We sell servo drives to builders of machine tools, gantries and winders, and need an AC servo motor with a holding brake to go with them.
A contract motor maker will build it. It has machining, presswork, winding and assembly in house, and the usual suppliers of forgings, castings, profiles, weldments, plastics, rubber, powder metal, electronics and finishing.

1. Volume: 20,000 a year.
2. Rating: 2 kW at 2000 rpm. 9.55 N m continuous at 11 A, 28.65 N m for 3 s at 33 A, 3000 rpm at most. The drive gives 200 to 230 V, three-phase.
3. With power off, the shaft is held against at least 10 N m. The drive switches 24 V DC, ±10 %, to free it.
4. Shaft angle to 17 bits a turn, by RS-485, from 5 V.
5. Rotating inertia: at most 18 kg cm².
6. Shaft end: 22 h6, 47 mm usable, tip 55 mm from the mounting face, key 8 × 7 × 36, M6 thread 20 deep. It carries 490 N across at mid-length and 98 N along, either way, for 20,000 h at 2000 rpm.
7. Mounting: 130 mm square flange, four 9 mm holes on a 145 mm circle, pilot 110 h7, 6 mm high.
8. Room: 240 mm behind the mounting face, inside the flange's square except on top, where it may reach 125 mm above the shaft's axis.
9. Mass: at most 12 kg.
10. Air up to 40 °C, coolant spray: IP65 with plugs fitted. Oil from a gearbox on the flange must stay out.
11. Our cables need receptacles MS3102A20-18P (phases F, I, B; earth E; brake G, H) and MS3102A20-29P (data A, B; 5 V S; 0 V R; shield L), both facing up.
12. The shaft end must arrive without knocks.

## Design

**Torque inside a 130 mm square**

The flange fixes the cross-section, so I start with the largest stator that it allows. A 120 mm stator leaves 5 mm of wall at the middle of each flat side and 4 mm at the R64 waists between the sides. The bore is 79.6 mm and the core 64 mm long. Rated torque then asks for 9.55 / (2π · 0.0398² · 0.064) = 15 kPa of shear at the bore, and the peak for 45 kPa. That is within reach of surface magnets, so no gearing is needed.

I choose ten poles and twelve slots, with one coil round each tooth. A one-piece stator would have to be wound through slot mouths about 4 mm wide, with a free lane for the needle. Each coil has 26 turns of 1.4 mm wire, 40 mm² of copper in a half slot of about 83 mm², or 48 %. With a 4 mm lane lost from every slot the same copper would need about 67 %, which round wire does not reach. So the stator is twelve separate segments, wound in the open and closed into a ring by tongue and groove.

Four coils in series make a phase: 104 turns of 0.18 m, or 0.21 ohm. I estimate 0.90 N m/A with hot magnets, which gives 9.9 N m at 11 A; at 33 A, saturation should leave about 29.2 N m. These margins are thin.

The magnets are N42SH, crowned from 4 mm to 1.6 mm, in two rows. Ten poles and twelve slots cog 60 times a turn, every 6 degrees, so I set the rows 3 degrees apart and their main ripples cancel. A magnet of 15.8 g pulls outward with 0.0158 · 0.0365 · 314² = 57 N at 3000 rpm. Glue and a 0.25 mm glass tape hold it, and the running gap is 0.55 mm.

Inertia decides the rotor sheet. Solid sheets would bring the rotor to about 19.5 kg cm², over the limit of 18. Windows between radii of 19.5 and 29 mm take out about 3.2, which leaves about 16.

Both kinds of sheet are stamped from 0.5 mm M400-50A that carries bonding varnish. A motor takes 1,536 stator blanks, so a year takes 31 million: about 1,300 press hours at 400 strokes a minute.

**A frame that outgrows its stator**

The housing is extruded 6063, sawn to a length of 141.5 mm and bored. A die-cast tube needs draft outside: 1 degree over that length is 2.5 mm, from a 4 mm wall. Cast iron fails on mass. The section is about 3,500 mm², so the housing weighs 1.3 kg in aluminium and 3.6 kg in iron, and that difference alone would take the motor past 12 kg. The shields, cap, pedestal and lead cover are short, with ribs, bosses and pockets, and at 20,000 a year they repay A380 die casting. Only seats, pilots, joint faces, O-ring grooves and holes are machined.

The housing is shrunk on with 0.1 mm of interference. Aluminium outgrows steel by 11 millionths per kelvin, so the grip is gone after 0.1 / (120 · 11e-6) = 76 K of warming. I expect about 99 °C at rated load in 40 °C air, which is just past that point. So two bands of the bore, each 16 mm wide, take a 0.05 mm layer of epoxy. The peak loads it by 28,650 / 60 / 12,000 = 0.04 MPa. A pin in the top segment's groove clocks the stator and backs up the bond.

At 99 °C the housing also burns a hand that touches it. So a yellow hot-surface sign, a triangle with 25 mm sides, sticks on top of the housing in front of the rating label, and the motor's instructions, not yet written, must ask for a guard wherever people can reach it.

**The shaft and what it carries**

The seal runs on 28 mm, so the front bearing must have a bore of at least 30 mm: a 6206. It locates the shaft both ways: a retainer holds its outer ring and a circlip its inner ring. With 490 N at mid-length, 44 mm ahead of its centre and with 155 mm between bearings, it carries 490 · 199 / 155 = 629 N; the rear 6204 carries 139 N. The rear outer ring slides as the housing grows. A wave washer loads it with 120 N, more than the 98 N that may push the shaft back. With 98 N pulling as well, the 6206 reaches over 100,000 h by fatigue.

In torsion the weakest section is the 22 mm end with its 4 mm keyway. Counting only the 18 mm round under the key, the peak gives 16 · 28,650 / (π · 18³) = 25 MPa, and 490 N adds 11 MPa of bending at the shoulder. Even tripled for notches, they combine to 134 MPa; C45 endures about 250.

**Holding without power**

A permanent-magnet brake frees only when its coil cancels the magnet, within a current window. Between cold at 26.4 V and 120 °C at 21.6 V the current changes 1.7 to 1. A spring brake only needs enough current, so I take that.

Eight springs, each compressed 4.8 mm at 15.5 N/mm, give 595 N. Two faces at 39 mm and a friction of 0.28 hold 2 · 0.28 · 595 · 0.039 = 13 N m, and 10 N m remains down to a friction of 0.22. The gap is 0.2 mm, and I estimate that the hot coil still frees it at 0.38 mm. Shims under the spacers come out as the lining wears. The brake sits inside the rear shield and the encoder outside it, so lining dust stays away from the optics.

**Reading the angle**

A glass disc with 512 lines, each split in 256, gives 131,072 steps, or 17 bits. I could put the disc straight on the motor shaft, but over 180 mm the housing outgrows the shaft by about 0.15 mm, and that would shift the gap to the sensor. The encoder therefore has two small bearings of its own. One central screw clamps its hub to the shaft, and a flat spring bracket yields along the axis but not round it.

**Leads, water and assembly**

The stator goes into a closed tube, so its leads cannot already hang out of the top. The phases and the brake each end in a keyed socket inside, and plugs enter from above. The earth lead goes to a lug on the housing, and the power receptacle stands on bare metal pads. O-rings seal both shields and the cap, and an FKM lip faces the gearbox. A silicone sheet between metal stops seals the pedestal and the lead cover.

The housing takes the stator first, then the front shield with the rotor. The rear shield follows with its brake, already shimmed on the bench; the disc meshes with its hub before the bearing starts to press. Then come seal, pedestal, encoder and cap. The encoder's leads hang in a loop, so the cap comes off before they are unplugged.

**What the brief gets**

- Volume: met in presswork, within one shift, and in casting, as a die lasts about 100,000 shots; the winding of 240,000 coils a year is to be tested.
- Rated and peak torque: to be tested, with estimated margins of 4 % and 2 %; a shortfall needs a longer core. For 3000 rpm I estimate 190 V between phases with cold magnets, 5 % under the drive's 200 V but without the coils' own drop; torque at that speed is to be worked out and tested.
- Holding: 13 N m against 10, if the friction is 0.28. That is to be tested new, hot and worn; below 0.22, springs and coil must be stronger. Freeing at 21.6 V: to be tested.
- 17 bits: met in resolution; accuracy and the RS-485 link are to be tested.
- Inertia: about 16 kg cm², met.
- Shaft end (22 h6, 47 mm usable, tip at 55, key 8 × 7 × 36, M6 20 deep), flange (130 square, four 9 mm holes on 145, pilot 110 h7, 6 high) and receptacles (20-18P and 20-29P, facing up): met as drawn.
- Shaft load for 20,000 h: met for bearing fatigue. Grease and seal life near 100 °C are to be tested. Plain grease would fall short, so the bearings need a high-temperature one.
- Room: 216 of 240 mm behind the face and 112.3 of 125 mm above the axis, the rest inside the flange's square, met.
- Mass: the pieces add up to about 10 kg, over my own budget of 9.2 kg but under 12 kg. Met, to be weighed.
- IP65, gearbox oil and 40 °C air: to be tested. The NBR O-rings work close to their limit and must change to FKM.
- Transit: a pull-off sleeve covers the shaft end; to be tested.

Three weak spots stay open. The braked shaft can turn about 0.4 degrees in its spline; the buyer must say if that will do. There is no temperature sensor, so the drive must limit overload by calculation, which the buyer has yet to confirm. And the hot stator depends on its epoxy, which has to be proved over many heat cycles, or the shrink fit made tighter.

design.py (build123d, millimetres) builds the pieces and their assembly, and ends with product, the parts list, where each made piece names the folder of its shop programs. Its other words: bodies: what moves as one, the first standing still; joins: how the copies of a body hold; joints: a tree, each at 0 in the pose drawn; after: joints that move first; stops: copies that meet at the end of a range; springs: their two ends; cables: drawn only; order: each copy with the way it comes from, and how far; show: about six seconds of the product at work; stands: false if it is held, hung or bolted down; mounted: what a wall, door or bench holds; carries: the load of its use; yearly: how many are made in a year; spec: the ratings, loads, sizes and flows of such a product; drives: what moves each axis; tools: tool points with their payload. Part 1 of 3:

FILE: design.py
"""AC servo motor, 130 frame, 2 kW at 2000 rpm, with holding brake, oil seal and 17-bit encoder.

Round pieces are built about their own z, which is the shaft's axis and points to the rear; their y is up.
Names that end in _AT are stations along that axis, from the mounting face.
"""
from functools import cache
from math import cos, degrees, radians, sin, tan

from build123d import *


# ---- Frame
FRAME, BODY_L = 130, 216
AXIS_H = FRAME / 2
LOBE_W, LOBE_SHIFT, LOBE_R, WAIST_R, WAIST_FILLET = 86, 1, 5, 64, 2  # each side is shifted toward its screw
GROOVE_W, GROOVE_DEPTH, GROOVE_PITCH, GROOVE_FIRST, GROOVES = 4, 2.5, 5.5, 23.5, 3
TIE_R, TIE_ANGLE, TIE_D, TIE_THREAD = 68.5, 32.5, 6, 18
DRAFT, CORE_DRAFT, CAST_R, STOCK = 1, 2, 0.5, 0.5  # die castings: draft outside and inside, inside corners, left for machining
LEAD_IN = 0.5
JOINT_LAND = 1  # the least that a joint face shuts between a cored pocket and the outside
PITCH = {2: 0.4, 2.5: 0.45, 3: 0.5, 4: 0.7, 6: 1}  # ISO metric coarse
CLEAR = {2: 2.4, 2.5: 2.9, 3: 3.4, 4: 4.5, 6: 6.6}  # ISO 273 medium
CLOSE_M3 = 3.2  # ISO 273 fine
DRILL_POINT = 140
COUNTERSINK_D = 9  # ISO 10642 M4
SPRING_WASHERS = {3: (5.6, 3.1, 1), 6: (9.9, 6.1, 1.6)}  # DIN 7980, pressed flat
TOOTHED_WASHERS = {3: (6, 3.2, 0.4), 4: (8, 4.3, 0.5)}  # DIN 6797 A, pressed flat
PIN_GRIP = 0.03  # a spring pin is drawn this much larger than its drilled hole
PLUG_GRIP = 0.04  # how tight a plug sits in its socket

# ---- Front shield
FLANGE_T, FLANGE_R, HOUSING_AT = 11.5, 13, 18.5
MOUNT_PCD, MOUNT_D = 145, 9
PILOT_D, PILOT_H = 109.98, 6  # 110 h7
PILOT_RINGS, RING_STEP, RING_SLOPE = (28, 33, 43.5, 50.5), 1.5, 0.5
TIE_SINK_D, TIE_SINK, TIE_BOSS_R = 11, 8.5, 7
SEAL_D, SEAL_W = 47, 7  # DIN 3760 28 x 47 x 7
SEAL_LIP_D, SEAL_LIP_END, SHOULDER_D = 43, 3, 54
FRONT_BEARING, FRONT_BEARING_AT = (30, 62, 16), 4.5  # 6206
RETAINER_AT = FRONT_BEARING_AT + FRONT_BEARING[2]
RETAINER_R, RETAINER_ANGLE, PILOT_HOLE_D = 39, 90, 4.6
RETAINER_THREAD, PILOT_HOLE_DEPTH = 10, 8  # both blind, with a web between them
RETAINER_NIP = 0.15  # the outer ring stands this far out of its seat, so the retainer clamps it
HUB_FACE_AT = RETAINER_AT - RETAINER_NIP
RETAINER_OD, RETAINER_ID, RETAINER_T, RETAINER_EAR = 76, 55, 3, 8.5
FRONT_HUB_R, FRONT_FLOOR, FRONT_RIB_TOP, FRONT_POCKET_R = 35, 1, 10.5, 54.5
RIB_W, BOSS_R = 3, 4.5
SKIN, FRONT_RIM_CORE, FLANGE_GROOVE, MOUNT_SEAT_D = 2, 12.5, 3.5, 16
SPIGOT_L, SPIGOT_PLAY = 6, 0.03
CORD, CORD_GROOVE_W, CORD_GROOVE_DEPTH, CORD_LAND = 1.5, 2.1, 1.15, 2  # O-rings

# ---- Housing
REAR_AT = 160
HOUSING_L = REAR_AT - HOUSING_AT
FRONT_BORE, STATOR_D, REAR_BORE, CORED_BORE = 116, 120, 121, 114
SHRINK = 0.1  # the housing goes on at 160 C; its three lands centre the stator
BOND_W, BOND_LINE, BOND_RAMP = 16, 0.05, 1  # two shallow bands between the lands take the epoxy that holds the stator when the housing is hot
STATOR_PIN, STATOR_PIN_AT, STATOR_PIN_IN = (4, 6), 88, 1.5  # stands in the groove of the top segment: it clocks the stator and backs up the fit
SHIELD_PIN, SHIELD_PIN_SPOT, SHIELD_PIN_IN, SHIELD_PIN_PLAY = (4, 10), (58.5, -36.5), 6, 0.1  # clocks the rear shield, with brake and encoder

# ---- Stator
# With the magnets at 100 C the motor gives 9.9 N m at 11 A and 29.2 N m at 33 A; cold, it induces 190 V between phases at 3000 rpm.
SLOTS, CORE_AT, CORE_L, SHEET_T = 12, 35.5, 64, 0.5
SHEETS = round(CORE_L / SHEET_T)
STATOR_BORE, SHOE_ANGLE, SHOE_BACK, TOOTH_W, YOKE_FACE = 79.6, 12, 41.3, 11, 53
TONGUE_AT, TONGUE_R, JOINT_PLAY = 57.4, 1.3, 0.05
BACK_GROOVE_W, BACK_GROOVE_DEPTH = STATOR_PIN[0] + 0.1, STATOR_PIN_IN + 0.2  # the winder holds the segment by it too
LINER_T, LINER_GAP, CREEPAGE = 0.25, 0.15, 2.5  # the liners stand out of the stack by the creepage that 250 V needs
MOULD_DRAFT, INSULATOR_WALL, SADDLE_R, CHEEK_H, CHEEK_WIDTHS = 0.5, 1.4, 1.2, 9.5, (20.6, 26.4)
SADDLE_T = CREEPAGE + SADDLE_R
COIL_IN, COIL_OUT, BARREL_W = SHOE_BACK + LINER_T, YOKE_FACE - LINER_T, TOOTH_W + 2 * LINER_T
WIRE_D, ENAMELLED_D, COIL_LAYERS, TAIL = 1.4, 1.48, (3, 3, 4, 4, 4, 4, 4), (47, 5)  # layers in each row of turns, from the shoe outward
RING_AT, RING_OD, RING_ID, RING_T, TAIL_HOLE = CORE_AT + CORE_L + CHEEK_H, 113, 78, 2, 1.7
PHASE_PITCH, PHASE_Y, PHASE_PIN, PHASE_HOLE, PHASE_WIRE = 6, 53.6, 1.9, 2.1, 2.1
PHASE_SPOTS = [(k * PHASE_PITCH, PHASE_Y) for k in (-1, 0, 1)]
PHASE_SOCKET, PHASE_PLUG, PHASE_MOUTH = (18, 7.5, 6.6), (16, 14, 4.6), 58  # across, along the way in, high; the mouth's height above the axis
PHASE_PLUG_IN, PHASE_PLUG_AT = 5.5, RING_AT + RING_T + PHASE_SOCKET[2] / 2

# ---- Rotor
POLES, SKEW, ROTOR_D, PRESS = 10, 3, 70, 0.04
MAGNET_T, MAGNET_EDGE, MAGNET_ANGLE, TAPE_T = 4, 1.6, 32, 0.25
POLE_RIB_W, POLE_RIB_H, WINDOW_RADII, SPOKE_W, WINDOW_CORNER = 2.2, 1, (19.5, 29), 4, 1.5
BALANCE_D, BALANCE_T, BALANCE_HOLES, BALANCE_HOLE_R, BALANCE_HOLE_D = 73, 3, 12, 29.5, 4
CORE_KEY_W, CORE_KEY_FLOOR, CORE_PLAY, CORE_TAB_PLAY = 6, 14.2, 0.1, 0.15

# ---- Shaft
KEY_ANGLE = 175
SHAFT_D, TIP_AT, SHAFT_USABLE = 21.99, -55, 47  # 22 h6
KEY_W, KEY_H, KEY_L, KEY_DEPTH = 8, 7, 36, 4
KEY_SEAT_W = KEY_W - 0.02  # P9: the keys are pressed in
TIP_THREAD, TIP_THREAD_L, TIP_CHAMFER = 6, 20, 1
TRACK_D, TRACK_END = 28, 1.2
COLLAR_D, CORE_SEAT_D, NECK_D, HUB_SEAT_D, STUB_NECK_D, STUB_D = 36, 32, 28, 25, 12, 8
BEARING_FIT = 0.01  # k5
HUB_AT, HUB_L, HUB_KEY_L, HUB_LEAD_IN = 125.5, 21, 18, 0.6  # so long that the disc meshes before the rear bearing is pressed on
HUB_PRESS, HUB_RUN_UP = 0.02, 0.03  # the hub is tight on its seat, and slides over the shaft behind it
REAR_BEARING, REAR_BEARING_AT = (20, 47, 14), 160.5  # 6204
ENCODER_AT, STUB_L, STUB_THREAD, STUB_THREAD_L = 184, 11, 4, 8
STUB_PIN, STUB_PIN_AT, STUB_PIN_FLOOR, HUB_NOSE = (2, 6), ENCODER_AT - 1.2, -0.2, 2.5  # clocks the encoder's hub
FRONT_CLIP, HUB_CLIP, CLIP_PLAY = (28.6, 1.5), (23.9, 1.2), 0.1  # DIN 471: groove, thickness
TIP_CENTRE_D, TAIL_CENTRE_D, CENTRE_ANGLE = 8, 5.3, 60  # DIN 332 D
CORE_SEAT_END, TAIL_AT = CORE_AT + CORE_L + BALANCE_T + 1, ENCODER_AT + STUB_L
SHAFT_STEPS = [  # diameter, the station where it ends, and whether it is ground
    (SHAFT_D, TIP_AT + SHAFT_USABLE, True),
    (TRACK_D, TRACK_END, True),
    (FRONT_BEARING[0] + BEARING_FIT, RETAINER_AT, True),
    (COLLAR_D, CORE_AT - BALANCE_T, False),
    (CORE_SEAT_D, CORE_SEAT_END, True),
    (NECK_D, HUB_AT, False),
    (HUB_SEAT_D + HUB_PRESS, REAR_BEARING_AT, True),
    (REAR_BEARING[0] + BEARING_FIT, REAR_BEARING_AT + REAR_BEARING[2] + LEAD_IN, True),
    (STUB_NECK_D, ENCODER_AT - HUB_NOSE - 1, False),
    (STUB_D - 0.02, TAIL_AT, True),
]
CLIP_GROOVES = [  # diameter, from, to
    (FRONT_CLIP[0], FRONT_BEARING_AT - FRONT_CLIP[1] - CLIP_PLAY, FRONT_BEARING_AT),
    (HUB_CLIP[0], HUB_AT + HUB_L, HUB_AT + HUB_L + HUB_CLIP[1] + CLIP_PLAY),
]
RUN_UP = (HUB_SEAT_D - HUB_RUN_UP, CLIP_GROOVES[1][2], REAR_BEARING_AT)  # diameter, from, to

# ---- Shipping sleeve
SLEEVE_WALL, SLEEVE_PLAY, SLEEVE_END, SLEEVE_GRIP, SLEEVE_TIGHT, SLEEVE_DRAFT = 1, 0.6, 1.3, 2.5, 0.2, 0.7
SLEEVE_BRIM_D, SLEEVE_BRIM_T, SLEEVE_BRIM_RISE, SLEEVE_BLEND, SLEEVE_END_R = 42, 1.2, 1.7, 1.5, 0.8

# ---- Rear shield, from its joint face
REAR_T, REAR_EDGE_R, SCREW_PAD_T, SCREW_PAD_R = 10, 1.5, 5.5, 6.5
REAR_FLOOR, REAR_POCKET_R, REAR_CORE_R, REAR_HUB_R, REAR_HUB_H = 6, 57, 29, 26.5, 19.5
REAR_HOLE_D = 28  # a sleeve reaches through it to press the bearing on by its inner ring
REAR_LOBE_CORES, PIN_BOSS_W = [(-37, -12), (12, 28)], 7  # from and to, across each lobe
REAR_SEAT_END, REAR_SEAT_PLAY, WAVE_H = 16.5, 0.02, 2
CREEP_GROOVE_AT = 5  # an O-ring in the seat keeps the sliding outer ring from rattling and creeping round
BRAKE_PILOT_D, BRAKE_PILOT_PLAY, BRAKE_PILOT_H, BRAKE_SEAT_R = 52, 0.15, 2, 53
FIXING_R, FIXING_ANGLE, FIXING_SEAT, FIXING_SINK_D, FIXING_BOSS_R, FIXING_THREAD = 30.5, 90, 5.7, 7.5, 5.5, 5.4  # the brake's screws, inside the cap's seal
CAP_PAD_H, CAP_PAD_RADII, CAP_CORD_R, REAR_THREAD = 12, (35.5, 50), 38.25, 7.5
POST_R, POST_D, POST_H, POST_THREAD = 27, 7, 22.5, 7.5

# ---- Brake
# The springs give 595 N, which holds 13 N m at a friction of 0.28. At 120 C and 21.6 V the coil frees it up to a gap of 0.38.
BRAKE_D, BRAKE_BORE, BRAKE_L, BRAKE_GAP = 104, 44, 22.5, 0.2
SHIM = (8, 4.1, 0.1)  # DIN 988, under each spacer: chosen so that the gap is 0.2 to 0.25, and taken out when the lining has worn
BRAKE_AT = REAR_AT - BRAKE_L
BRAKE_POCKET_RADII, BRAKE_POCKET, POTTING_T, WRAP_T = (33, 45), 17, 0.3, 0.3
SPACER_R, SPACER_ANGLE, SPACER_D, SPACER_BORE, SPACER_PLAY, SPACER_THREAD = 48.5, 60, 7.5, 4.2, 0.1, 7
SPRINGS, SPRING_R, SPRING_D, SPRING_WIRE, SPRING_COILS, SPRING_FREE = 8, 27.5, 7, 1.2, 7, 19
SPRING_HOLE, SPRING_DEPTH = 7.5, 14
SPRING_L = SPRING_DEPTH + BRAKE_GAP
BRAKE_NOTCH_W, BRAKE_NOTCH_DEPTH, BRAKE_WIRE, BRAKE_PITCH = 10, 6.5, 1.5, 3
BRAKE_SOCKET, BRAKE_PLUG, BRAKE_MOUTH = (9.8, 11, 5.4), (6.8, 14.5, 3.6), 58  # across, along the way in, high; the mouth's height above the axis
BRAKE_PLUG_IN, BRAKE_PLUG_AT = 5, BRAKE_AT + BRAKE_NOTCH_DEPTH - BRAKE_SOCKET[2] / 2
ARMATURE_T, BRAKE_EAR = 4.8, 7.8
PLATE_T, PLATE_ID = 3.8, 64
DISC_D, DISC_T, LINING_ID, LINING_T, LINING_KEYS, LINING_KEY_D = 88, 2, 68, 1.9, 12, 3.5
SPLINE_TEETH, SPLINE_RADII, SPLINE_WIDTHS, SPLINE_PLAY = 20, (18.7, 21), (3.9, 2.3), 0.06
ARMATURE_AT = BRAKE_AT - BRAKE_GAP - ARMATURE_T
DISC_AT = ARMATURE_AT - LINING_T - DISC_T
PLATE_FACE_AT = DISC_AT - LINING_T
SPACER_AT = PLATE_FACE_AT + SHIM[2]
SPACER_L = BRAKE_AT - SPACER_AT

# ---- Encoder, from its front face
ENCODER_R, ENCODER_H, ENCODER_FLOOR, ENCODER_WALL = 23, 16.5, 2.5, 2.2
ENCODER_BEARING, ENCODER_BOSS_R, ENCODER_LIP, ENCODER_LIP_D, ENCODER_BOND = (12, 18, 4), 10.4, 1, 16.5, 0.03  # 6701, bonded on both rings
PRELOAD_H = 2  # a wave washer between the outer rings takes out the bearings' play while their glue sets
BOARD_T, BOARD_SCREW_R, BOARD_SCREW_ANGLE, BOARD_SCREW_HOLE, BOARD_BOSS_R, BOARD_THREAD, BOARD_HOLE_D = 1.6, 20, 30, 2.2, 2.5, 6.5, 9
BOARD_PIN, BOARD_PIN_ANGLES, BOARD_PIN_HOLE = (1.5, 5), (210, 330), 1.55  # they keep the sensor over its tracks
BRACKET_T, BRACKET_OD, BRACKET_ID, BRACKET_SCREW_R, BRACKET_PAD_D = 0.4, 21.6, 14, 14.5, 6
BRACKET_BAR_W, LONG_LEAF_W, SHORT_LEAF_W, BRACKET_EYES = 3, 1.8, 1.1, (5.4, 6.4)
BRACKET_AT = REAR_AT + POST_H
BRACKET_PAD_H = ENCODER_AT - BRACKET_AT - BRACKET_T
CODE_D, CODE_T, CODE_Z, TRACK_R = 33.2, 1, 14, 14.5  # the disc and the tracks that the iC-PN3312 reads
CODE_SHOULDER_D, CODE_SHOULDER_H, CODE_FLANGE_D, CODE_HUB_L = 13.5, 0.8, 20, 16
HOLDER_W, HOLDER_BACK, HOLDER_REACH, HOLDER_H, HOLDER_POST = 7.6, 3.7, 8, 9, 3.3
LAMP_Z, LAMP_LEG_X, LAMP_LEG_PITCH, LAMP_LEG, LAMP_HOLE = 1.5, 6, 2.54, 0.5, 0.9
LAMP_FLANGE, LAMP_CAN, LAMP_LENS = (5.4, 0.4), (4.7, 5), (4, 6.2)  # TO-18: across, and up to what height
COVER_H, COVER_WALL, COVER_EAR_T, COVER_SCALLOP_R, BAY_W, BAY_Y = 7.5, 1.2, 1.5, 2.8, 14, 16
SOCKET, PLUG, SOCKET_MOUTH, PLUG_IN, SIGNAL_PITCH, SIGNAL_WIRE = (9.5, 4.1, 4.3), (7, 5.7, 2.7), 21.4, 3, 1.25, 0.9  # JST GH, 5 ways
BOARD_AT = ENCODER_AT + ENCODER_H

# ---- Encoder cap, from its flange
CAP_AT = REAR_AT + CAP_PAD_H
CAP_L = BODY_L - CAP_AT
CAP_R, CAP_RIB_H, CAP_RIB_W, CAP_RIBS, CAP_BLEND = 35.7, 2, 3.2, 28, 1.5  # at the foot
CAP_BLOCK_W, CAP_SEAT_Y, CAP_PLUG_AT = 44, 49, 197
CAP_FLANGE_R, CAP_FLANGE_T, CAP_SCREW_R, CAP_EAR = 41.5, 4, 45, 5.5
CAP_BORE_R, CAP_END_T, CAP_LIP_H, CAP_LIP_PLAY, CAP_POCKET, CAP_POCKET_WALL = 33, 3, 1.5, 0.3, 6.5, 2.2

# ---- Receptacles: MIL-DTL-5015 box mount, shell size 20, thread 1 1/4-18 UNEF
SHELL_FLANGE, SHELL_FLANGE_T, SHELL_FLANGE_R, SHELL_HOLES, SHELL_H = 38, 2.4, 4, 29.4, 22
SHELL_D, SHELL_PITCH, SHELL_TURNS, SHELL_BORE = 31.75, 25.4 / 18, 12, 27.5
SHELL_TAIL_D, SHELL_TAIL_L, INSERT_D, INSERT_H, CUP_L, PIN_H, SHELL_THREAD = 27, 7, 24, 6, 4, 18, 8.5
WELL_W, WELL_BOSS_R = 32, 3.8  # the room under a receptacle
GASKET_T, GASKET_GAP, GASKET_HOLE = 1, 0.8, 4.6  # free and squeezed
EARTH_PAD_D = 4.4  # the power receptacle is screwed down on four bare pads, through the holes in its gasket

# ---- Pedestal and lead cover, x along the motor and z up
PEDESTAL_AT, PEDESTAL_L, PEDESTAL_W, PEDESTAL_H, PEDESTAL_R = 103, 39.5, 43, 23.5, 2
MAT_T, MAT_GAP, MAT_LIP, MAT_PLAY = 1.25, 1, 0.1, 0.3  # the gasket: free, squeezed between metal stops, standing out, clear of the stops
PEDESTAL_Z = FRAME + MAT_GAP
FOOT_L, FOOT_Y, FOOT_T, FLUTE_R, WEB_W, WEB_H = 38, -26.5, 3, 4.3, 11, 7
FLUTED_W, FLUTED_STEP, FLUTE_BLEND = 35.5, 2.5, 0.7  # the fluted side stands out of the pedestal's square
FOOT_SCREWS, FOOT_THREAD = [(-12, -22), (12, -22)], 6
INNER_PITCH, INNER_Y, INNER_STOP_W, FOOT_STOP_W = 7, 12, 6, 8
INNER_SCREWS = [(side * INNER_PITCH / 2, INNER_Y) for side in (-1, 1)]
LEAD_SLOT_X, LEAD_SLOT = PHASE_PLUG_AT - PEDESTAL_AT, (24, 8.5)  # for the phase plug
EARTH_SCREW, LUG_REACH, EARTH_WINDOW_D, LUG_T, LUG_H = (-7, 0), 6.5, 10, 0.8, 7  # the screw ends 2 above the floor of the stator's groove
ARCH_W, ARCH_H, ARCH_SLOPE, ARCH_L, ARCH_SQUEEZE = 12, 5.5, 15, 3.5, 0.6  # in pedestal and lead cover, over the rubber block that bridges their joint
BRAKE_LEAD_Y, BRAKE_LEAD_Z = 2.5, ARCH_H / 2
LEAD_COVER_AT = PEDESTAL_AT + PEDESTAL_L / 2
LEAD_COVER_W, LEAD_COVER_WALL, ROOF_BLEND = 26, 2.2, 2
LEAD_COVER_ROOF = [(0, 11.5), (16.5, 11.5), (20.5, 7.8), (26.5, 7.8), (31, 5)]
LEAD_COVER_L, LEAD_COVER_H = LEAD_COVER_ROOF[-1][0], LEAD_COVER_ROOF[0][1]
LEAD_COVER_SCREW, LEAD_COVER_SEAT, LEAD_COVER_NOTCH_R = (15, 8.5), 7.8, 3.3
COVER_STOP, COVER_STOP_Y, SEALING_RING = (4.5, 2), 5.6, (6, 3.5, 1)
BRAKE_HOLE_D = 10  # for the brake plug
LABEL_AT, LABEL = 66, (28, 46, 0.2)
HOT_SIGN_AT, HOT_SIGN = 34, (25, 0.2)  # side and thickness of the triangle


def polar(r, angle):
    return r * cos(radians(angle)), r * sin(radians(angle))


def circle_of(r, count, start=0):
    return [polar(r, start + 360 * k / count) for k in range(count)]


FIXINGS = circle_of(FIXING_R, 3, FIXING_ANGLE)
TIES = circle_of(TIE_R, 4, TIE_ANGLE)
SHELL_SCREWS = [(i * SHELL_HOLES / 2, j * SHELL_HOLES / 2) for i, j in ((1, 1), (-1, 1), (-1, -1), (1, -1))]
LEAD_COVER_SCREWS = [(LEAD_COVER_SCREW[0], side * LEAD_COVER_SCREW[1]) for side in (-1, 1)]
POWER_PINS = dict(zip("HABCDEFG", circle_of(8.5, 8)), I=(0, 0))  # insert 20-18
HEAVY_PINS = "BFI"
SIGNAL_PINS = dict(zip("ABCDEFGHJKLSMNPR", circle_of(9.3, 11) + circle_of(4.6, 5, 36)), T=(0, 0))  # insert 20-29
CONTACT_12, CONTACT_16 = (2.4, 3.8), (1.6, 2.8)  # pin, solder cup


# ---------------------------------------------------------------- shared features
def level(z):
    return Plane.XY.offset(z)


def downward(z):
    return Plane((0, 0, z), x_dir=(1, 0, 0), z_dir=(0, 0, -1))


def upper_side(y, z):
    """A plane that faces up on a round piece, with its x along the motor."""
    return Plane((0, y, z), x_dir=(0, 0, 1), z_dir=(0, 1, 0))


def slope(height, angle):
    return height * tan(radians(angle))


def half_section(points):
    """A closed outline of (radius, z) points, to be revolved about z."""
    with BuildSketch(Plane.XZ) as section:
        with BuildLine():
            Polyline(*points, close=True)
        make_face()
    return section.sketch


def band(inner, outer, z0, z1):
    return half_section([(inner, z0), (outer, z0), (outer, z1), (inner, z1)])


def drafted(sketch, height, angle, end_r=0):
    """An extrusion whose sides lean in by angle, and whose far end is rounded by end_r."""
    base = Plane(sketch.faces()[0])
    with BuildPart() as prism:
        extrude(sketch, height)
        ends = prism.faces().filter_by(base)
        draft([face for face in prism.faces() if face not in ends], base, angle)
        if end_r:
            fillet(prism.faces().sort_by(Axis(base.origin, base.z_dir))[-1].edges(), end_r)
    return prism.part


def drill_depth(d, thread_l):
    return thread_l + 2 * PITCH[d]


def point_length(d):
    return d / 2 / tan(radians(DRILL_POINT / 2))


def tapped_hole(d, thread_l):
    """The room of a tapped hole that runs from z = 0 toward -z and ends in the drill's point."""
    core, depth = d - PITCH[d], drill_depth(d, thread_l)
    with BuildPart() as hole:
        revolve(half_section([(0, 0), (d / 2, 0), (d / 2, -thread_l), (core / 2, -thread_l), (core / 2, -depth), (0, -depth - point_length(core))]), Axis.Z)
    return hole.part


def drilled_hole(d, depth):
    """The room of a blind hole that runs from z = 0 toward -z and ends in the drill's point."""
    with BuildPart() as hole:
        revolve(half_section([(0, 0), (d / 2, 0), (d / 2, -depth), (0, -depth - point_length(d))]), Axis.Z)
    return hole.part


def corners(sketch):
    """The vertices at which an outline bends sharply."""
    found = []
    for wire in sketch.wires():
        edges = wire.order_edges()
        found += [a @ 1 for a, b in zip(edges, edges[1:] + edges[:1]) if (a % 1).get_angle(b % 0) > 5]
    return [v for v in sketch.vertices() if any((Vector(v) - point).length < 0.001 for point in found)]


def frame_outline(inset=0):
    """The cross-shaped outline that housing and shields share."""
    with BuildSketch() as outline:
        with PolarLocations(FRAME / 4, 4), Locations((0, LOBE_SHIFT)):
            RectangleRounded(FRAME / 2 - 2 * inset, LOBE_W - 2 * inset, LOBE_R - inset)
        Circle(WAIST_R - inset)
        fillet(corners(outline.sketch), WAIST_FILLET + inset)
    return outline.sketch


def groove_backs():
    """The solid bands of a shield that face the housing's grooves, so that no water runs from a groove into a core."""
    depth, start = GROOVE_DEPTH + JOINT_LAND, GROOVE_FIRST - GROOVE_W / 2 - JOINT_LAND
    with BuildSketch() as backs:
        with PolarLocations(FRAME / 2, 4):
            Polygon((0, start - depth), (0, LOBE_W / 2), (-depth, LOBE_W / 2), (-depth, start), align=None)
        mirror(about=Plane.XZ)
    return backs.sketch


def eared_disc(d, ear_at, ear_r, count, start, blend=3):
    with BuildSketch() as outline:
        Circle(d / 2)
        with PolarLocations(ear_at, count, start):
            Circle(ear_r)
        fillet([v for v in outline.vertices() if abs(Vector(v).length - d / 2) < 0.01 and abs(v.Y) > 0.01], blend)
    return outline.sketch


def well_outline():
    with BuildSketch() as outline:
        Rectangle(WELL_W, WELL_W)
        with Locations(SHELL_SCREWS):
            Circle(WELL_BOSS_R, mode=Mode.SUBTRACT)
        fillet(outline.vertices(), 1.5)
    return outline.sketch


def spigot_profile(bore, face, way):
    """The turned side of a spigot, from the joint face at z = face, with its O-ring groove and lead-in."""
    r, floor = (bore - SPIGOT_PLAY) / 2, bore / 2 - CORD_GROOVE_DEPTH
    steps = [(r, 0), (r, CORD_LAND), (floor, CORD_LAND), (floor, CORD_LAND + CORD_GROOVE_W), (r, CORD_LAND + CORD_GROOVE_W), (r, SPIGOT_L - LEAD_IN), (r - LEAD_IN, SPIGOT_L)]
    return [(radius, face + way * z) for radius, z in steps]


# ---------------------------------------------------------------- frame
def pilot_face():
    """The cast rings on the pilot, from the seal outward."""
    points, z = [], -PILOT_H
    for radius, step in zip(PILOT_RINGS, (RING_STEP, RING_STEP, -RING_STEP, -RING_STEP)):
        points += [(radius - RING_SLOPE / 2, z), (radius + RING_SLOPE / 2, z + step)]
        z += step
    return points


@cache
def front_shield_casting():
    spigot_end, spigot_r, hub_end = HOUSING_AT + SPIGOT_L, FRONT_BORE / 2 + STOCK, HUB_FACE_AT + STOCK
    seal_r, lip_r, seat_r = SEAL_D / 2 - STOCK, SEAL_LIP_D / 2 - STOCK, FRONT_BEARING[1] / 2 - STOCK
    with BuildPart() as shield:
        with BuildSketch(downward(FLANGE_T)):
            RectangleRounded(FRAME, FRAME, FLANGE_R)
        extrude(amount=FLANGE_T + STOCK, taper=DRAFT)
        extrude(level(FLANGE_T) * frame_outline(), HOUSING_AT + STOCK - FLANGE_T, taper=DRAFT)
        pilot_r = PILOT_D / 2 + STOCK
        revolve(half_section([(0, 0), (0, -PILOT_H), *pilot_face(), (pilot_r - 0.2, -PILOT_H), (pilot_r, 0)]), Axis.Z)
        revolve(half_section([(0, HOUSING_AT), (spigot_r, HOUSING_AT), (spigot_r - 0.2, spigot_end), (0, spigot_end)]), Axis.Z)
        # Pocket, bearing hub, bosses and ribs
        with BuildSketch(downward(spigot_end)):
            Circle(FRONT_POCKET_R)
        extrude(amount=spigot_end - FRONT_FLOOR, taper=CORE_DRAFT, mode=Mode.SUBTRACT)
        grow = slope(hub_end - FRONT_FLOOR, CORE_DRAFT)
        hub = eared_disc(2 * (FRONT_HUB_R + grow), RETAINER_R, BOSS_R + grow, 3, RETAINER_ANGLE, 1.5)
        extrude(level(FRONT_FLOOR) * hub, hub_end - FRONT_FLOOR, taper=CORE_DRAFT)
        with BuildSketch(level(FRONT_FLOOR)):
            with PolarLocations((FRONT_HUB_R + FRONT_POCKET_R) / 2, 6):
                Rectangle(FRONT_POCKET_R - FRONT_HUB_R + RIB_W, RIB_W + 1)
        extrude(amount=FRONT_RIB_TOP - FRONT_FLOOR, taper=CORE_DRAFT)
        # Cored bore, mounting holes, screw sinks, and the holes in the pilot's face
        seal_end, seat_start = SEAL_W - PILOT_H - STOCK, FRONT_BEARING_AT + STOCK
        revolve(half_section([(0, -PILOT_H), (seal_r + 0.2, -PILOT_H), (seal_r - 0.1, seal_end), (lip_r, seal_end), (lip_r - 0.2, seat_start), (seat_r - 0.3, seat_start), (seat_r + 0.2, hub_end), (0, hub_end)]), Axis.Z, mode=Mode.SUBTRACT)
        with BuildSketch(level(-STOCK)):
            with PolarLocations(MOUNT_PCD / 2, 4, 45):
                Circle(MOUNT_D / 2 - 0.2)
        extrude(amount=FLANGE_T + STOCK, taper=CORE_DRAFT, mode=Mode.SUBTRACT)
        with BuildSketch(level(-STOCK)):
            with PolarLocations(TIE_R, 4, TIE_ANGLE):
                Circle(TIE_SINK_D / 2 - 0.3)
        extrude(amount=TIE_SINK, taper=CORE_DRAFT, mode=Mode.SUBTRACT)
        with BuildSketch(level(2 * RING_STEP - PILOT_H)):
            with PolarLocations(RETAINER_R, 3, RETAINER_ANGLE):
                Circle(PILOT_HOLE_D / 2)
        extrude(amount=PILOT_HOLE_DEPTH, taper=CORE_DRAFT, mode=Mode.SUBTRACT)
        # The rim is cored from the joint face
        with BuildSketch(mode=Mode.PRIVATE) as cores:
            add(frame_outline(SKIN))
            add(groove_backs(), mode=Mode.SUBTRACT)
            Circle(spigot_r + 0.2, mode=Mode.SUBTRACT)
            with PolarLocations(TIE_R, 4, TIE_ANGLE):
                Circle(TIE_BOSS_R, mode=Mode.SUBTRACT)
                Rectangle(2 * TIE_SINK_D, RIB_W + 1, mode=Mode.SUBTRACT)
            fillet(corners(cores.sketch_local), 1)
        add([drafted(Pos(0, 0, HOUSING_AT + STOCK) * -face, FRONT_RIM_CORE, CORE_DRAFT) for face in cores.sketch.faces()], mode=Mode.SUBTRACT)
        # A groove in the back of each flange corner keeps it thin enough for the die
        with BuildSketch(mode=Mode.PRIVATE) as grooves:
            RectangleRounded(FRAME - 2 * SKIN, FRAME - 2 * SKIN, FLANGE_R - SKIN)
            with PolarLocations(FRAME / 4, 4), Locations((0, LOBE_SHIFT)):
                Rectangle(FRAME, LOBE_W + SKIN, mode=Mode.SUBTRACT)
            with PolarLocations(MOUNT_PCD / 2, 4, 45):
                Circle(MOUNT_SEAT_D / 2, mode=Mode.SUBTRACT)
                Rectangle(MOUNT_SEAT_D, MOUNT_SEAT_D, align=(Align.MAX, Align.CENTER), mode=Mode.SUBTRACT)
            fillet(corners(grooves.sketch), 1)
        add([drafted(Pos(0, 0, FLANGE_T) * -face, FLANGE_GROOVE, 2 * CORE_DRAFT) for face in grooves.sketch.faces()], mode=Mode.SUBTRACT)
        with BuildSketch(downward(HOUSING_AT + STOCK)):
            with PolarLocations(TIE_R, 4, -TIE_ANGLE):
                Circle(CLEAR[TIE_D] / 2 - 0.3)
        extrude(amount=HOUSING_AT + 2 * STOCK - TIE_SINK, taper=CORE_DRAFT, mode=Mode.SUBTRACT)
    return shield.part


FRONT_FACE = [(FRAME, 0), (PILOT_D / 2, 0), (PILOT_D / 2, LEAD_IN - PILOT_H), (PILOT_D / 2 - LEAD_IN, -PILOT_H)]
SEAL_SEAT = [(SEAL_D / 2 + LEAD_IN, -PILOT_H), (SEAL_D / 2, LEAD_IN - PILOT_H), (SEAL_D / 2, SEAL_W - PILOT_H), (SEAL_LIP_D / 2, SEAL_W - PILOT_H), (SEAL_LIP_D / 2, SEAL_LIP_END)]
FRONT_SEAT = [(SHOULDER_D / 2, SEAL_LIP_END), (SHOULDER_D / 2, FRONT_BEARING_AT), (FRONT_BEARING[1] / 2, FRONT_BEARING_AT), (FRONT_BEARING[1] / 2, HUB_FACE_AT - LEAD_IN), (FRONT_BEARING[1] / 2 + LEAD_IN, HUB_FACE_AT)]
HUB_FACE_R = 46


def make_front_shield():
    spigot_end = HOUSING_AT + SPIGOT_L
    with BuildPart() as shield:
        add(front_shield_casting())
        revolve(half_section([*FRONT_FACE, (FRAME, -PILOT_H)]), Axis.Z, mode=Mode.SUBTRACT)
        revolve(half_section([(FRAME, HOUSING_AT), *spigot_profile(FRONT_BORE, HOUSING_AT, 1), (FRAME, spigot_end)]), Axis.Z, mode=Mode.SUBTRACT)
        revolve(half_section([(0, -PILOT_H), *SEAL_SEAT, *FRONT_SEAT, (HUB_FACE_R, HUB_FACE_AT), (HUB_FACE_R, spigot_end), (0, spigot_end)]), Axis.Z, mode=Mode.SUBTRACT)
        with Locations(downward(0)):
            with PolarLocations(MOUNT_PCD / 2, 4, 45):
                Hole(MOUNT_D / 2, HOUSING_AT)
            with PolarLocations(TIE_R, 4, -TIE_ANGLE):
                CounterBoreHole(CLEAR[TIE_D] / 2, TIE_SINK_D / 2, TIE_SINK, spigot_end)
        with Locations(level(HUB_FACE_AT)), PolarLocations(RETAINER_R, 3, RETAINER_ANGLE):
            add(tapped_hole(4, RETAINER_THREAD), mode=Mode.SUBTRACT)
    return shield.part


def housing_section(bore):
    """The extrusion. The top has no inner grooves, which leaves a flat for the pedestal; the underside is like the sides."""
    places = [side * (GROOVE_FIRST + k * GROOVE_PITCH) for side in (-1, 1) for k in range(GROOVES)]
    with BuildSketch() as section:
        add(frame_outline())
        for angle in (0, 90, 180, 270):
            with Locations(Rot(0, 0, angle)), Locations([(FRAME / 2, y) for y in places if angle != 90 or abs(y) > GROOVE_FIRST]):
                SlotOverall(2 * GROOVE_DEPTH, GROOVE_W, mode=Mode.SUBTRACT)
        Circle(bore / 2, mode=Mode.SUBTRACT)
    return section.sketch


STATOR_SEAT_R, BOND_R = (STATOR_D - SHRINK) / 2, STATOR_D / 2 + BOND_LINE
BOND_BANDS = [  # from the front face
    (r, CORE_AT - HOUSING_AT + part * CORE_L + z)
    for part in (1 / 4, 3 / 4)
    for r, z in ((STATOR_SEAT_R, -BOND_W / 2 - BOND_RAMP), (BOND_R, -BOND_W / 2), (BOND_R, BOND_W / 2), (STATOR_SEAT_R, BOND_W / 2 + BOND_RAMP))
]
HOUSING_BORE = [  # from the front face
    (FRONT_BORE / 2 + LEAD_IN, 0), (FRONT_BORE / 2, 2 * LEAD_IN), (FRONT_BORE / 2, CORE_AT - HOUSING_AT),
    (STATOR_SEAT_R, CORE_AT - HOUSING_AT), *BOND_BANDS, (STATOR_SEAT_R, CORE_AT + CORE_L - HOUSING_AT),
    (REAR_BORE / 2, CORE_AT + CORE_L + 2 - HOUSING_AT), (REAR_BORE / 2, HOUSING_L - 2 * LEAD_IN), (REAR_BORE / 2 + LEAD_IN, HOUSING_L),
]
TOP_SCREWS = INNER_SCREWS + [(LEAD_COVER_AT - PEDESTAL_AT + x, y) for x, y in LEAD_COVER_SCREWS]
TOP_WALL = 8  # holes in the top run this deep, into the bore


def make_housing():
    with BuildPart() as housing:
        extrude(housing_section(CORED_BORE), HOUSING_L)
        revolve(half_section([(0, 0), *HOUSING_BORE, (0, HOUSING_L)]), Axis.Z, mode=Mode.SUBTRACT)
        with Locations(downward(0)), PolarLocations(TIE_R, 4, -TIE_ANGLE):
            add(tapped_hole(TIE_D, TIE_THREAD), mode=Mode.SUBTRACT)
        with Locations(level(HOUSING_L)):
            with Locations(TIES):
                add(tapped_hole(TIE_D, TIE_THREAD), mode=Mode.SUBTRACT)
            with Locations(SHIELD_PIN_SPOT):
                add(drilled_hole(SHIELD_PIN[0], SHIELD_PIN_IN), mode=Mode.SUBTRACT)
        # Openings and threads under the pedestal and the lead cover
        top = upper_side(FRAME / 2, PEDESTAL_AT - HOUSING_AT)
        with BuildSketch(top):
            with Locations((LEAD_SLOT_X, 0)):
                SlotOverall(*LEAD_SLOT, rotation=90)
            with Locations((BRAKE_PLUG_AT - PEDESTAL_AT, 0)):
                Circle(BRAKE_HOLE_D / 2)
            with Locations((STATOR_PIN_AT - PEDESTAL_AT, 0)):
                Circle(STATOR_PIN[0] / 2)
            with Locations(TOP_SCREWS):
                Circle(3 / 2)
            with Locations(EARTH_SCREW):
                Circle(4 / 2)
        extrude(amount=-TOP_WALL, mode=Mode.SUBTRACT)
        with Locations(top), Locations(FOOT_SCREWS):
            add(tapped_hole(3, FOOT_THREAD), mode=Mode.SUBTRACT)
    return housing.part


@cache
def rear_shield_casting():
    spigot_r, seat_r, pilot_r = REAR_BORE / 2 + STOCK, REAR_BEARING[1] / 2 - STOCK, BRAKE_PILOT_D / 2 + STOCK
    pad_top, pad_in, pad_out = CAP_PAD_H + STOCK, *CAP_PAD_RADII
    with BuildPart() as shield:
        extrude(level(-STOCK) * frame_outline(), REAR_T + STOCK, taper=DRAFT)
        x, y = polar(TIE_R, TIE_ANGLE)
        with BuildSketch(downward(REAR_T + 1)):
            for angle in (0, 90, 180, 270):
                with Locations(Rot(0, 0, angle)), Locations((x + SCREW_PAD_R, -y - SCREW_PAD_R)):
                    RectangleRounded(4 * SCREW_PAD_R, 4 * SCREW_PAD_R, SCREW_PAD_R)
        extrude(amount=REAR_T + 1 - SCREW_PAD_T, taper=CORE_DRAFT, mode=Mode.SUBTRACT)
        fillet(shield.faces().sort_by(Axis.Z)[-1].edges(), REAR_EDGE_R)
        # Spigot, cap pad, bearing hub and encoder posts
        revolve(half_section([(REAR_POCKET_R, -STOCK), (REAR_POCKET_R + 0.3, -SPIGOT_L), (spigot_r - 0.2, -SPIGOT_L), (spigot_r, -STOCK)]), Axis.Z)
        revolve(half_section([(0, -STOCK), (0, -BRAKE_PILOT_H), (pilot_r - 0.1, -BRAKE_PILOT_H), (pilot_r, -STOCK)]), Axis.Z)
        revolve(half_section([(pad_in - 0.1, REAR_T), (pad_out + 0.2, REAR_T), (pad_out, pad_top), (pad_in, pad_top)]), Axis.Z)
        with BuildSketch(level(REAR_T)):
            Circle(REAR_HUB_R)
        extrude(amount=REAR_HUB_H - REAR_T, taper=CORE_DRAFT)
        with BuildSketch(level(REAR_T)):
            with PolarLocations(POST_R, 2):
                Circle(POST_D / 2 + 0.4)
        extrude(amount=POST_H - REAR_T, taper=CORE_DRAFT)
        fillet([e for e in shield.edges().filter_by(GeomType.CIRCLE).filter_by_position(Axis.Z, REAR_T, REAR_T) if e.is_closed], CAST_R)
        # Pockets between ribs and bosses, and the cored bore
        with BuildSketch(level(-STOCK), mode=Mode.PRIVATE) as pockets:
            Circle(REAR_POCKET_R - 0.2)
            Circle(REAR_CORE_R, mode=Mode.SUBTRACT)
            with PolarLocations(CAP_SCREW_R, 6, FIXING_ANGLE):
                Rectangle(REAR_POCKET_R, RIB_W, mode=Mode.SUBTRACT)
            with Locations(FIXINGS):
                Circle(FIXING_BOSS_R, mode=Mode.SUBTRACT)
            with PolarLocations(CAP_SCREW_R, 4, 45):
                Circle(BOSS_R - 0.5, mode=Mode.SUBTRACT)
            with PolarLocations(CAP_SCREW_R + BOSS_R * 1.5, 4, 45):
                Rectangle(BOSS_R * 3, RIB_W, mode=Mode.SUBTRACT)
            fillet(pockets.vertices(), 1)
        with BuildSketch(level(-STOCK), mode=Mode.PRIVATE) as cores:
            for angle in (0, 90, 180, 270):
                with Locations(Rot(0, 0, angle)):
                    for start, end in REAR_LOBE_CORES:
                        with Locations((FRAME / 2 - SKIN, start)):
                            Rectangle(FRAME / 4, end - start, align=(Align.MAX, Align.MIN))
            add(frame_outline(SKIN + 0.2), mode=Mode.INTERSECT)
            add(groove_backs(), mode=Mode.SUBTRACT)
            Circle(spigot_r + 0.2, mode=Mode.SUBTRACT)
            with Locations(Pos(*SHIELD_PIN_SPOT) * Pos(-PIN_BOSS_W / 2, 0)):
                Rectangle(2 * PIN_BOSS_W, PIN_BOSS_W, align=(Align.MIN, Align.CENTER), mode=Mode.SUBTRACT)
            fillet(corners(cores.sketch_local), 1)
        add([drafted(face, REAR_FLOOR + STOCK, CORE_DRAFT, CAST_R) for face in pockets.sketch.faces() + cores.sketch.faces()], mode=Mode.SUBTRACT)
        with BuildSketch(downward(CAP_PAD_H)):
            with PolarLocations(FIXING_R, 3, -FIXING_ANGLE):
                Circle(FIXING_SINK_D / 2 - STOCK)
        extrude(amount=CAP_PAD_H - FIXING_SEAT - STOCK, taper=CORE_DRAFT, mode=Mode.SUBTRACT)
        hole_r, seat_end = REAR_HOLE_D / 2 - STOCK, REAR_SEAT_END - STOCK
        revolve(half_section([(0, -BRAKE_PILOT_H), (seat_r + 0.2, -BRAKE_PILOT_H), (seat_r - 0.4, seat_end), (hole_r, seat_end), (hole_r - 0.2, REAR_HUB_H), (0, REAR_HUB_H)]), Axis.Z, mode=Mode.SUBTRACT)
    return shield.part


REAR_SEAT_R = (REAR_BEARING[1] + REAR_SEAT_PLAY) / 2
REAR_SEAT = [(REAR_SEAT_R + LEAD_IN, -BRAKE_PILOT_H), (REAR_SEAT_R, LEAD_IN - BRAKE_PILOT_H), (REAR_SEAT_R, REAR_SEAT_END), (REAR_HOLE_D / 2, REAR_SEAT_END), (REAR_HOLE_D / 2, REAR_HUB_H)]
BRAKE_PILOT_R = (BRAKE_PILOT_D - BRAKE_PILOT_PLAY) / 2
CREEP_GROOVE = (REAR_SEAT_R + CORD_GROOVE_DEPTH, CREEP_GROOVE_AT - CORD_GROOVE_W / 2, CREEP_GROOVE_AT + CORD_GROOVE_W / 2)  # floor, from, to
SHIELD_PIN_HOLE = (SHIELD_PIN[0] + SHIELD_PIN_PLAY, SHIELD_PIN[1] - SHIELD_PIN_IN + 1)

def make_rear_shield():
    with BuildPart() as shield:
        add(rear_shield_casting())
        revolve(half_section([(FRAME, 0), *spigot_profile(REAR_BORE, 0, -1), (FRAME, -SPIGOT_L)]), Axis.Z, mode=Mode.SUBTRACT)
        revolve(half_section([(0, -BRAKE_PILOT_H), *REAR_SEAT, (0, REAR_HUB_H)]), Axis.Z, mode=Mode.SUBTRACT)
        revolve(band(BRAKE_PILOT_R, BRAKE_SEAT_R, -SPIGOT_L, 0), Axis.Z, mode=Mode.SUBTRACT)
        revolve(band(0, *CREEP_GROOVE), Axis.Z, mode=Mode.SUBTRACT)
        with Locations(Pos(*SHIELD_PIN_SPOT) * Rot(180, 0, 0)):
            add(drilled_hole(*SHIELD_PIN_HOLE), mode=Mode.SUBTRACT)
        revolve(band(CAP_PAD_RADII[0] - 1, CAP_PAD_RADII[1] + 1, CAP_PAD_H, REAR_HUB_H), Axis.Z, mode=Mode.SUBTRACT)
        revolve(band(CAP_CORD_R - CORD_GROOVE_W / 2, CAP_CORD_R + CORD_GROOVE_W / 2, CAP_PAD_H - CORD_GROOVE_DEPTH, CAP_PAD_H), Axis.Z, mode=Mode.SUBTRACT)
        with PolarLocations(TIE_R, 4, TIE_ANGLE):
            Hole(CLEAR[TIE_D] / 2, REAR_T)
        with Locations(level(CAP_PAD_H)), Locations(FIXINGS):
            CounterBoreHole(CLEAR[4] / 2, FIXING_SINK_D / 2, CAP_PAD_H - FIXING_SEAT, CAP_PAD_H + 1)
        with Locations(level(CAP_PAD_H)), PolarLocations(CAP_SCREW_R, 4, 45):
            add(tapped_hole(4, REAR_THREAD), mode=Mode.SUBTRACT)
        with Locations(level(POST_H)), PolarLocations(POST_R, 2):
            add(tapped_hole(3, POST_THREAD), mode=Mode.SUBTRACT)
    return shield.part


def make_bearing_retainer():
    with BuildPart() as retainer:
        with BuildSketch():
            add(eared_disc(RETAINER_OD, RETAINER_R, RETAINER_EAR, 3, RETAINER_ANGLE))
            Circle(RETAINER_ID / 2, mode=Mode.SUBTRACT)
        extrude(amount=RETAINER_T)
        with Locations(level(RETAINER_T)), PolarLocations(RETAINER_R, 3, RETAINER_ANGLE):
            CounterSinkHole(CLEAR[4] / 2, COUNTERSINK_D / 2, counter_sink_angle=90)
    return retainer.part


# ---------------------------------------------------------------- encoder cap, pedestal, lead cover
CAP_BLOCK_TOP = CAP_SEAT_Y + 0.3 + slope(CAP_L, DRAFT)


@cache
def cap_room():
    with BuildPart() as room:
        with BuildSketch(level(-CAP_LIP_H)):
            Circle(CAP_BORE_R)
        extrude(amount=CAP_L - CAP_END_T + CAP_LIP_H, taper=DRAFT)
        fillet(room.faces().sort_by(Axis.Z)[-1].edges(), 1)
    return room.part


@cache
def cap_well():
    """The way from the receptacle's seat down into the cap."""
    with BuildPart() as well:
        mouth = Plane((0, CAP_BLOCK_TOP, CAP_PLUG_AT - CAP_AT), x_dir=(0, 0, 1), z_dir=(0, -1, 0))
        extrude(mouth * well_outline(), CAP_BLOCK_TOP - CAP_BORE_R / 2, taper=DRAFT * 1.5)
    return well.part


@cache
def encoder_cap_casting():
    lip_r = CAP_PAD_RADII[0] - CAP_LIP_PLAY
    ribs = [a for a in (360 * k / CAP_RIBS for k in range(CAP_RIBS)) if not 45 < a < 135]
    with BuildPart() as cap:
        with BuildSketch():  # flange
            add(eared_disc(2 * CAP_FLANGE_R, CAP_SCREW_R, CAP_EAR, 4, 45, 2))
        extrude(amount=CAP_FLANGE_T, taper=CORE_DRAFT)
        with BuildSketch(mode=Mode.PRIVATE) as drum:
            Circle(CAP_R)
            with Locations([Rot(0, 0, a) * Pos(CAP_R - 1, 0) for a in ribs]):
                SlotOverall(2 * (CAP_RIB_H + 1), CAP_RIB_W)
            Rectangle(CAP_BLOCK_W, CAP_BLOCK_TOP, align=(Align.CENTER, Align.MIN))
            fillet([v for v in corners(drum.sketch) if v.Y < CAP_R], CAP_BLEND)
        add(drafted(drum.sketch, CAP_L, DRAFT))
        revolve(half_section([(0, 0), (0, -CAP_LIP_H), (lip_r - 0.3, -CAP_LIP_H), (lip_r, 0)]), Axis.Z)
        add(cap_room(), mode=Mode.SUBTRACT)
        add(cap_well(), mode=Mode.SUBTRACT)
        with BuildSketch(mode=Mode.PRIVATE) as pocket:  # cores the block out beside the seal's land
            Rectangle(CAP_BLOCK_W - 2 * CAP_POCKET_WALL, CAP_SEAT_Y - CAP_POCKET_WALL, align=(Align.CENTER, Align.MIN))
            Circle(CAP_PAD_RADII[1] - JOINT_LAND, mode=Mode.INTERSECT)
            Circle(CAP_FLANGE_R - 1, mode=Mode.SUBTRACT)
            fillet(pocket.vertices(), 1.5)
        add(drafted(pocket.sketch, CAP_POCKET, CORE_DRAFT * 1.5, CAST_R), mode=Mode.SUBTRACT)
    return cap.part


def make_encoder_cap():
    seat = upper_side(CAP_SEAT_Y, CAP_PLUG_AT - CAP_AT)
    with BuildPart() as cap:
        add(encoder_cap_casting())
        split(bisect_by=seat, keep=Keep.BOTTOM)
        with Locations(seat), Locations(SHELL_SCREWS):
            add(tapped_hole(3, SHELL_THREAD), mode=Mode.SUBTRACT)
        with PolarLocations(CAP_SCREW_R, 4, 45):
            Hole(CLEAR[4] / 2, CAP_FLANGE_T + 1)
    return cap.part


def pedestal_windows():
    """The floor's openings for the phase plug and for the earth lug."""
    with BuildSketch() as windows:
        with Locations((LEAD_SLOT_X, 0)):
            SlotOverall(*LEAD_SLOT, rotation=90)
        with Locations((EARTH_SCREW[0], EARTH_SCREW[1] - LUG_REACH / 2)):
            SlotCenterToCenter(LUG_REACH, EARTH_WINDOW_D, rotation=90)
    return windows.sketch


def arch_outline(grow=0):
    """Its flanks lean in, so that the screws squeeze the rubber block all round."""
    foot, height = ARCH_W / 2 + grow, ARCH_H + grow
    crown = foot - slope(height, ARCH_SLOPE)
    with BuildSketch() as outline:
        Polygon((-foot, 0), (foot, 0), (crown, height), (-crown, height), align=None)
        fillet(outline.vertices().group_by(Axis.Y)[-1], 1.5)
    return outline.sketch


def arch(start, end):
    with BuildPart() as room:
        extrude(Plane.YZ.offset(start) * arch_outline(), end - start)
    return room.part


PEDESTAL_ARCH = (LEAD_SLOT_X, PEDESTAL_L / 2)


@cache
def pedestal_casting():
    with BuildPart() as pedestal:
        with BuildSketch(mode=Mode.PRIVATE) as plan:
            with Locations((0, FLUTED_STEP / 2)):
                RectangleRounded(PEDESTAL_L, PEDESTAL_W - FLUTED_STEP, PEDESTAL_R)
            Rectangle(FLUTED_W, PEDESTAL_W / 2, align=(Align.CENTER, Align.MAX))
            with Locations(FOOT_SCREWS):
                Circle(FLUTE_R - 0.4, mode=Mode.SUBTRACT)
            fillet(corners(plan.sketch), FLUTE_BLEND)
        add(drafted(plan.sketch, PEDESTAL_H, DRAFT))
        with BuildSketch(level(PEDESTAL_H)):
            with Locations(SHELL_SCREWS):
                Circle(EARTH_PAD_D / 2)
        extrude(amount=GASKET_GAP + STOCK, taper=CORE_DRAFT)
        with BuildSketch():
            with Locations((0, FOOT_Y / 2)):
                RectangleRounded(FOOT_L, -FOOT_Y, PEDESTAL_R)
        extrude(amount=FOOT_T, taper=CORE_DRAFT)
        with BuildSketch(level(FOOT_T)):
            with Locations((0, -PEDESTAL_W / 2)):
                Rectangle(WEB_W, 6)
        extrude(amount=WEB_H - FOOT_T, taper=12)
        # Well and floor
        add(drafted(downward(PEDESTAL_H) * well_outline(), PEDESTAL_H - FOOT_T, DRAFT * 1.5, CAST_R), mode=Mode.SUBTRACT)
        extrude(pedestal_windows(), FOOT_T, taper=CORE_DRAFT, mode=Mode.SUBTRACT)
        add(arch(*PEDESTAL_ARCH), mode=Mode.SUBTRACT)
        # Stops under the screws
        with BuildSketch():
            with Locations((0, FOOT_Y + FOOT_STOP_W / 2)):
                RectangleRounded(FOOT_L, FOOT_STOP_W, PEDESTAL_R)
            with Locations((0, INNER_Y)):
                SlotCenterToCenter(INNER_PITCH, INNER_STOP_W)
        extrude(amount=-MAT_GAP)
    return pedestal.part


def make_pedestal():
    with BuildPart() as pedestal:
        add(pedestal_casting())
        split(bisect_by=level(PEDESTAL_H + GASKET_GAP), keep=Keep.BOTTOM)
        with Locations(level(PEDESTAL_H + GASKET_GAP)), Locations(SHELL_SCREWS):
            add(tapped_hole(3, SHELL_THREAD), mode=Mode.SUBTRACT)
        with Locations(FOOT_SCREWS + INNER_SCREWS):
            Hole(CLEAR[3] / 2, FOOT_T + 1)
    return pedestal.part


def lead_cover_roof(drop):
    """All that lies under the stepped roof, lowered by drop."""
    with BuildPart() as under:
        with BuildSketch(Plane.XZ) as side:
            with BuildLine():
                Polyline((-5, -1), (-5, LEAD_COVER_H - drop), *[(x - drop / 2, z - drop) for x, z in LEAD_COVER_ROOF[1:]], (LEAD_COVER_L, -1), close=True)
            make_face()
            fillet([v for v in side.vertices() if v.X > 0 and v.Y > 0], ROOF_BLEND)
        extrude(amount=LEAD_COVER_W, both=True)
    return under.part


@cache
def lead_cover_room():
    """The inside of the lead cover, with its arch toward the pedestal."""
    with BuildPart() as room:
        with BuildSketch(mode=Mode.PRIVATE) as plan:
            with Locations((LEAD_COVER_L / 2, 0)):
                Rectangle(LEAD_COVER_L - 2 * ARCH_L, LEAD_COVER_W - 2 * LEAD_COVER_WALL)
            with Locations([(x, y * 1.5) for x, y in LEAD_COVER_SCREWS]):
                SlotCenterToCenter(LEAD_COVER_SCREW[1], 2 * LEAD_COVER_NOTCH_R + 2.8, rotation=90, mode=Mode.SUBTRACT)
            fillet([v for v in plan.vertices() if abs(v.Y) > LEAD_COVER_SCREW[1] + 1], 1.2)
        add(drafted(plan.sketch, LEAD_COVER_H, CORE_DRAFT))
        add(lead_cover_roof(LEAD_COVER_WALL), mode=Mode.INTERSECT)
        add(arch(-1, ARCH_L + 1))
    return room.part


@cache
def lead_cover_casting():
    with BuildPart() as cover:
        with BuildSketch() as plan:
            Rectangle(LEAD_COVER_L, LEAD_COVER_W, align=(Align.MIN, Align.CENTER))
            fillet(plan.vertices().group_by(Axis.X)[-1], PEDESTAL_R)
        extrude(amount=LEAD_COVER_H + 1, taper=DRAFT)
        add(lead_cover_roof(0), mode=Mode.INTERSECT)
        with BuildSketch(downward(LEAD_COVER_H)):
            with Locations([(x, y * 1.5) for x, y in LEAD_COVER_SCREWS]):
                SlotCenterToCenter(LEAD_COVER_SCREW[1], 2 * LEAD_COVER_NOTCH_R, rotation=90)
        extrude(amount=LEAD_COVER_H - LEAD_COVER_SEAT, taper=CORE_DRAFT, mode=Mode.SUBTRACT)
        add(lead_cover_room(), mode=Mode.SUBTRACT)
        with BuildSketch():  # stops beside the screws
            with Locations([(LEAD_COVER_SCREW[0], side * COVER_STOP_Y) for side in (-1, 1)]):
                RectangleRounded(*COVER_STOP, CAST_R)
        extrude(amount=-MAT_GAP)
    return cover.part


def make_lead_cover():
    with BuildPart() as cover:
        add(lead_cover_casting())
        with Locations(LEAD_COVER_SCREWS):
            Hole(CLEAR[3] / 2, LEAD_COVER_H)
    return cover.part


def make_pedestal_gasket():
    """One piece under pedestal and lead cover; it stays clear of their stops."""
    cover_x, edge = LEAD_COVER_AT - PEDESTAL_AT, FOOT_Y + FOOT_STOP_W + MAT_PLAY
    with BuildPart() as gasket:
        with BuildSketch():
            with Locations((0, edge)):
                RectangleRounded(PEDESTAL_L, PEDESTAL_W / 2 - edge, PEDESTAL_R, align=(Align.CENTER, Align.MIN))
            RectangleRounded(cover_x + LEAD_COVER_L, LEAD_COVER_W + 2 * MAT_LIP, PEDESTAL_R, align=(Align.MIN, Align.CENTER))
            add(pedestal_windows(), mode=Mode.SUBTRACT)
            with Locations((0, INNER_Y)):
                SlotCenterToCenter(INNER_PITCH, INNER_STOP_W + 2 * MAT_PLAY, mode=Mode.SUBTRACT)
            with Locations((cover_x + LEAD_COVER_SCREW[0], 0)):
                SlotOverall(2 * LEAD_COVER_SCREW[1] + CLOSE_M3, COVER_STOP[0] + 4 * MAT_PLAY, rotation=90, mode=Mode.SUBTRACT)
            with Locations((BRAKE_PLUG_AT - PEDESTAL_AT, 0)):
                Circle(BRAKE_HOLE_D / 2, mode=Mode.SUBTRACT)
        extrude(amount=MAT_T)
    return gasket.part


def make_cover_gasket():
    """A rubber block on the brake leads, half under the pedestal and half under the lead cover."""
    with BuildPart() as gasket:
        with BuildSketch():
            add(arch_outline(ARCH_SQUEEZE))
            with Locations((-BRAKE_LEAD_Y, BRAKE_LEAD_Z), (BRAKE_LEAD_Y, BRAKE_LEAD_Z)):
                Circle(BRAKE_WIRE / 2, mode=Mode.SUBTRACT)
        extrude(amount=2 * ARCH_L)
    return gasket.part


def make_rating_label():
    with BuildPart() as label:
        with BuildSketch():
            RectangleRounded(*LABEL[:2], 1.5)
        extrude(amount=LABEL[2])
    return label.part


def make_hot_sign():
    with BuildPart() as sign:
        with BuildSketch() as outline:
            RegularPolygon(HOT_SIGN[0] / 3 ** 0.5, 3)
            fillet(outline.vertices(), 1.5)
        extrude(amount=HOT_SIGN[1])
    return sign.part


# ---------------------------------------------------------------- stator
def segment_outline():
    """One tooth with its piece of the yoke; a tongue on one flank, a groove on the other."""
    half, outer, bore, tooth = 180 / SLOTS, STATOR_D / 2, STATOR_BORE / 2, TOOTH_W / 2
    shoe, yoke = slope(SHOE_BACK, SHOE_ANGLE), slope(YOKE_FACE, half)
    flank = [polar(bore, SHOE_ANGLE), (SHOE_BACK, shoe), (SHOE_BACK, tooth), (YOKE_FACE, tooth), (YOKE_FACE, yoke), polar(outer, half)]
    with BuildSketch() as outline:
        with BuildLine():
            Polyline(*flank)
            Polyline(*[(x, -y) for x, y in flank])
            ThreePointArc(polar(outer, half), (outer, 0), polar(outer, -half))
            ThreePointArc(polar(bore, SHOE_ANGLE), (bore, 0), polar(bore, -SHOE_ANGLE))
        make_face()
        with Locations(polar(TONGUE_AT, half)):
            Circle(TONGUE_R - JOINT_PLAY)
        with Locations(polar(TONGUE_AT, -half)):
            Circle(TONGUE_R, mode=Mode.SUBTRACT)
        with Locations((outer, 0)):
            Rectangle(2 * BACK_GROOVE_DEPTH, BACK_GROOVE_W, mode=Mode.SUBTRACT)
    return outline.sketch


def make_stator_lamination():
    with BuildPart() as lamination:
        extrude(segment_outline(), SHEET_T, dir=(0, 0, 1))
    return lamination.part
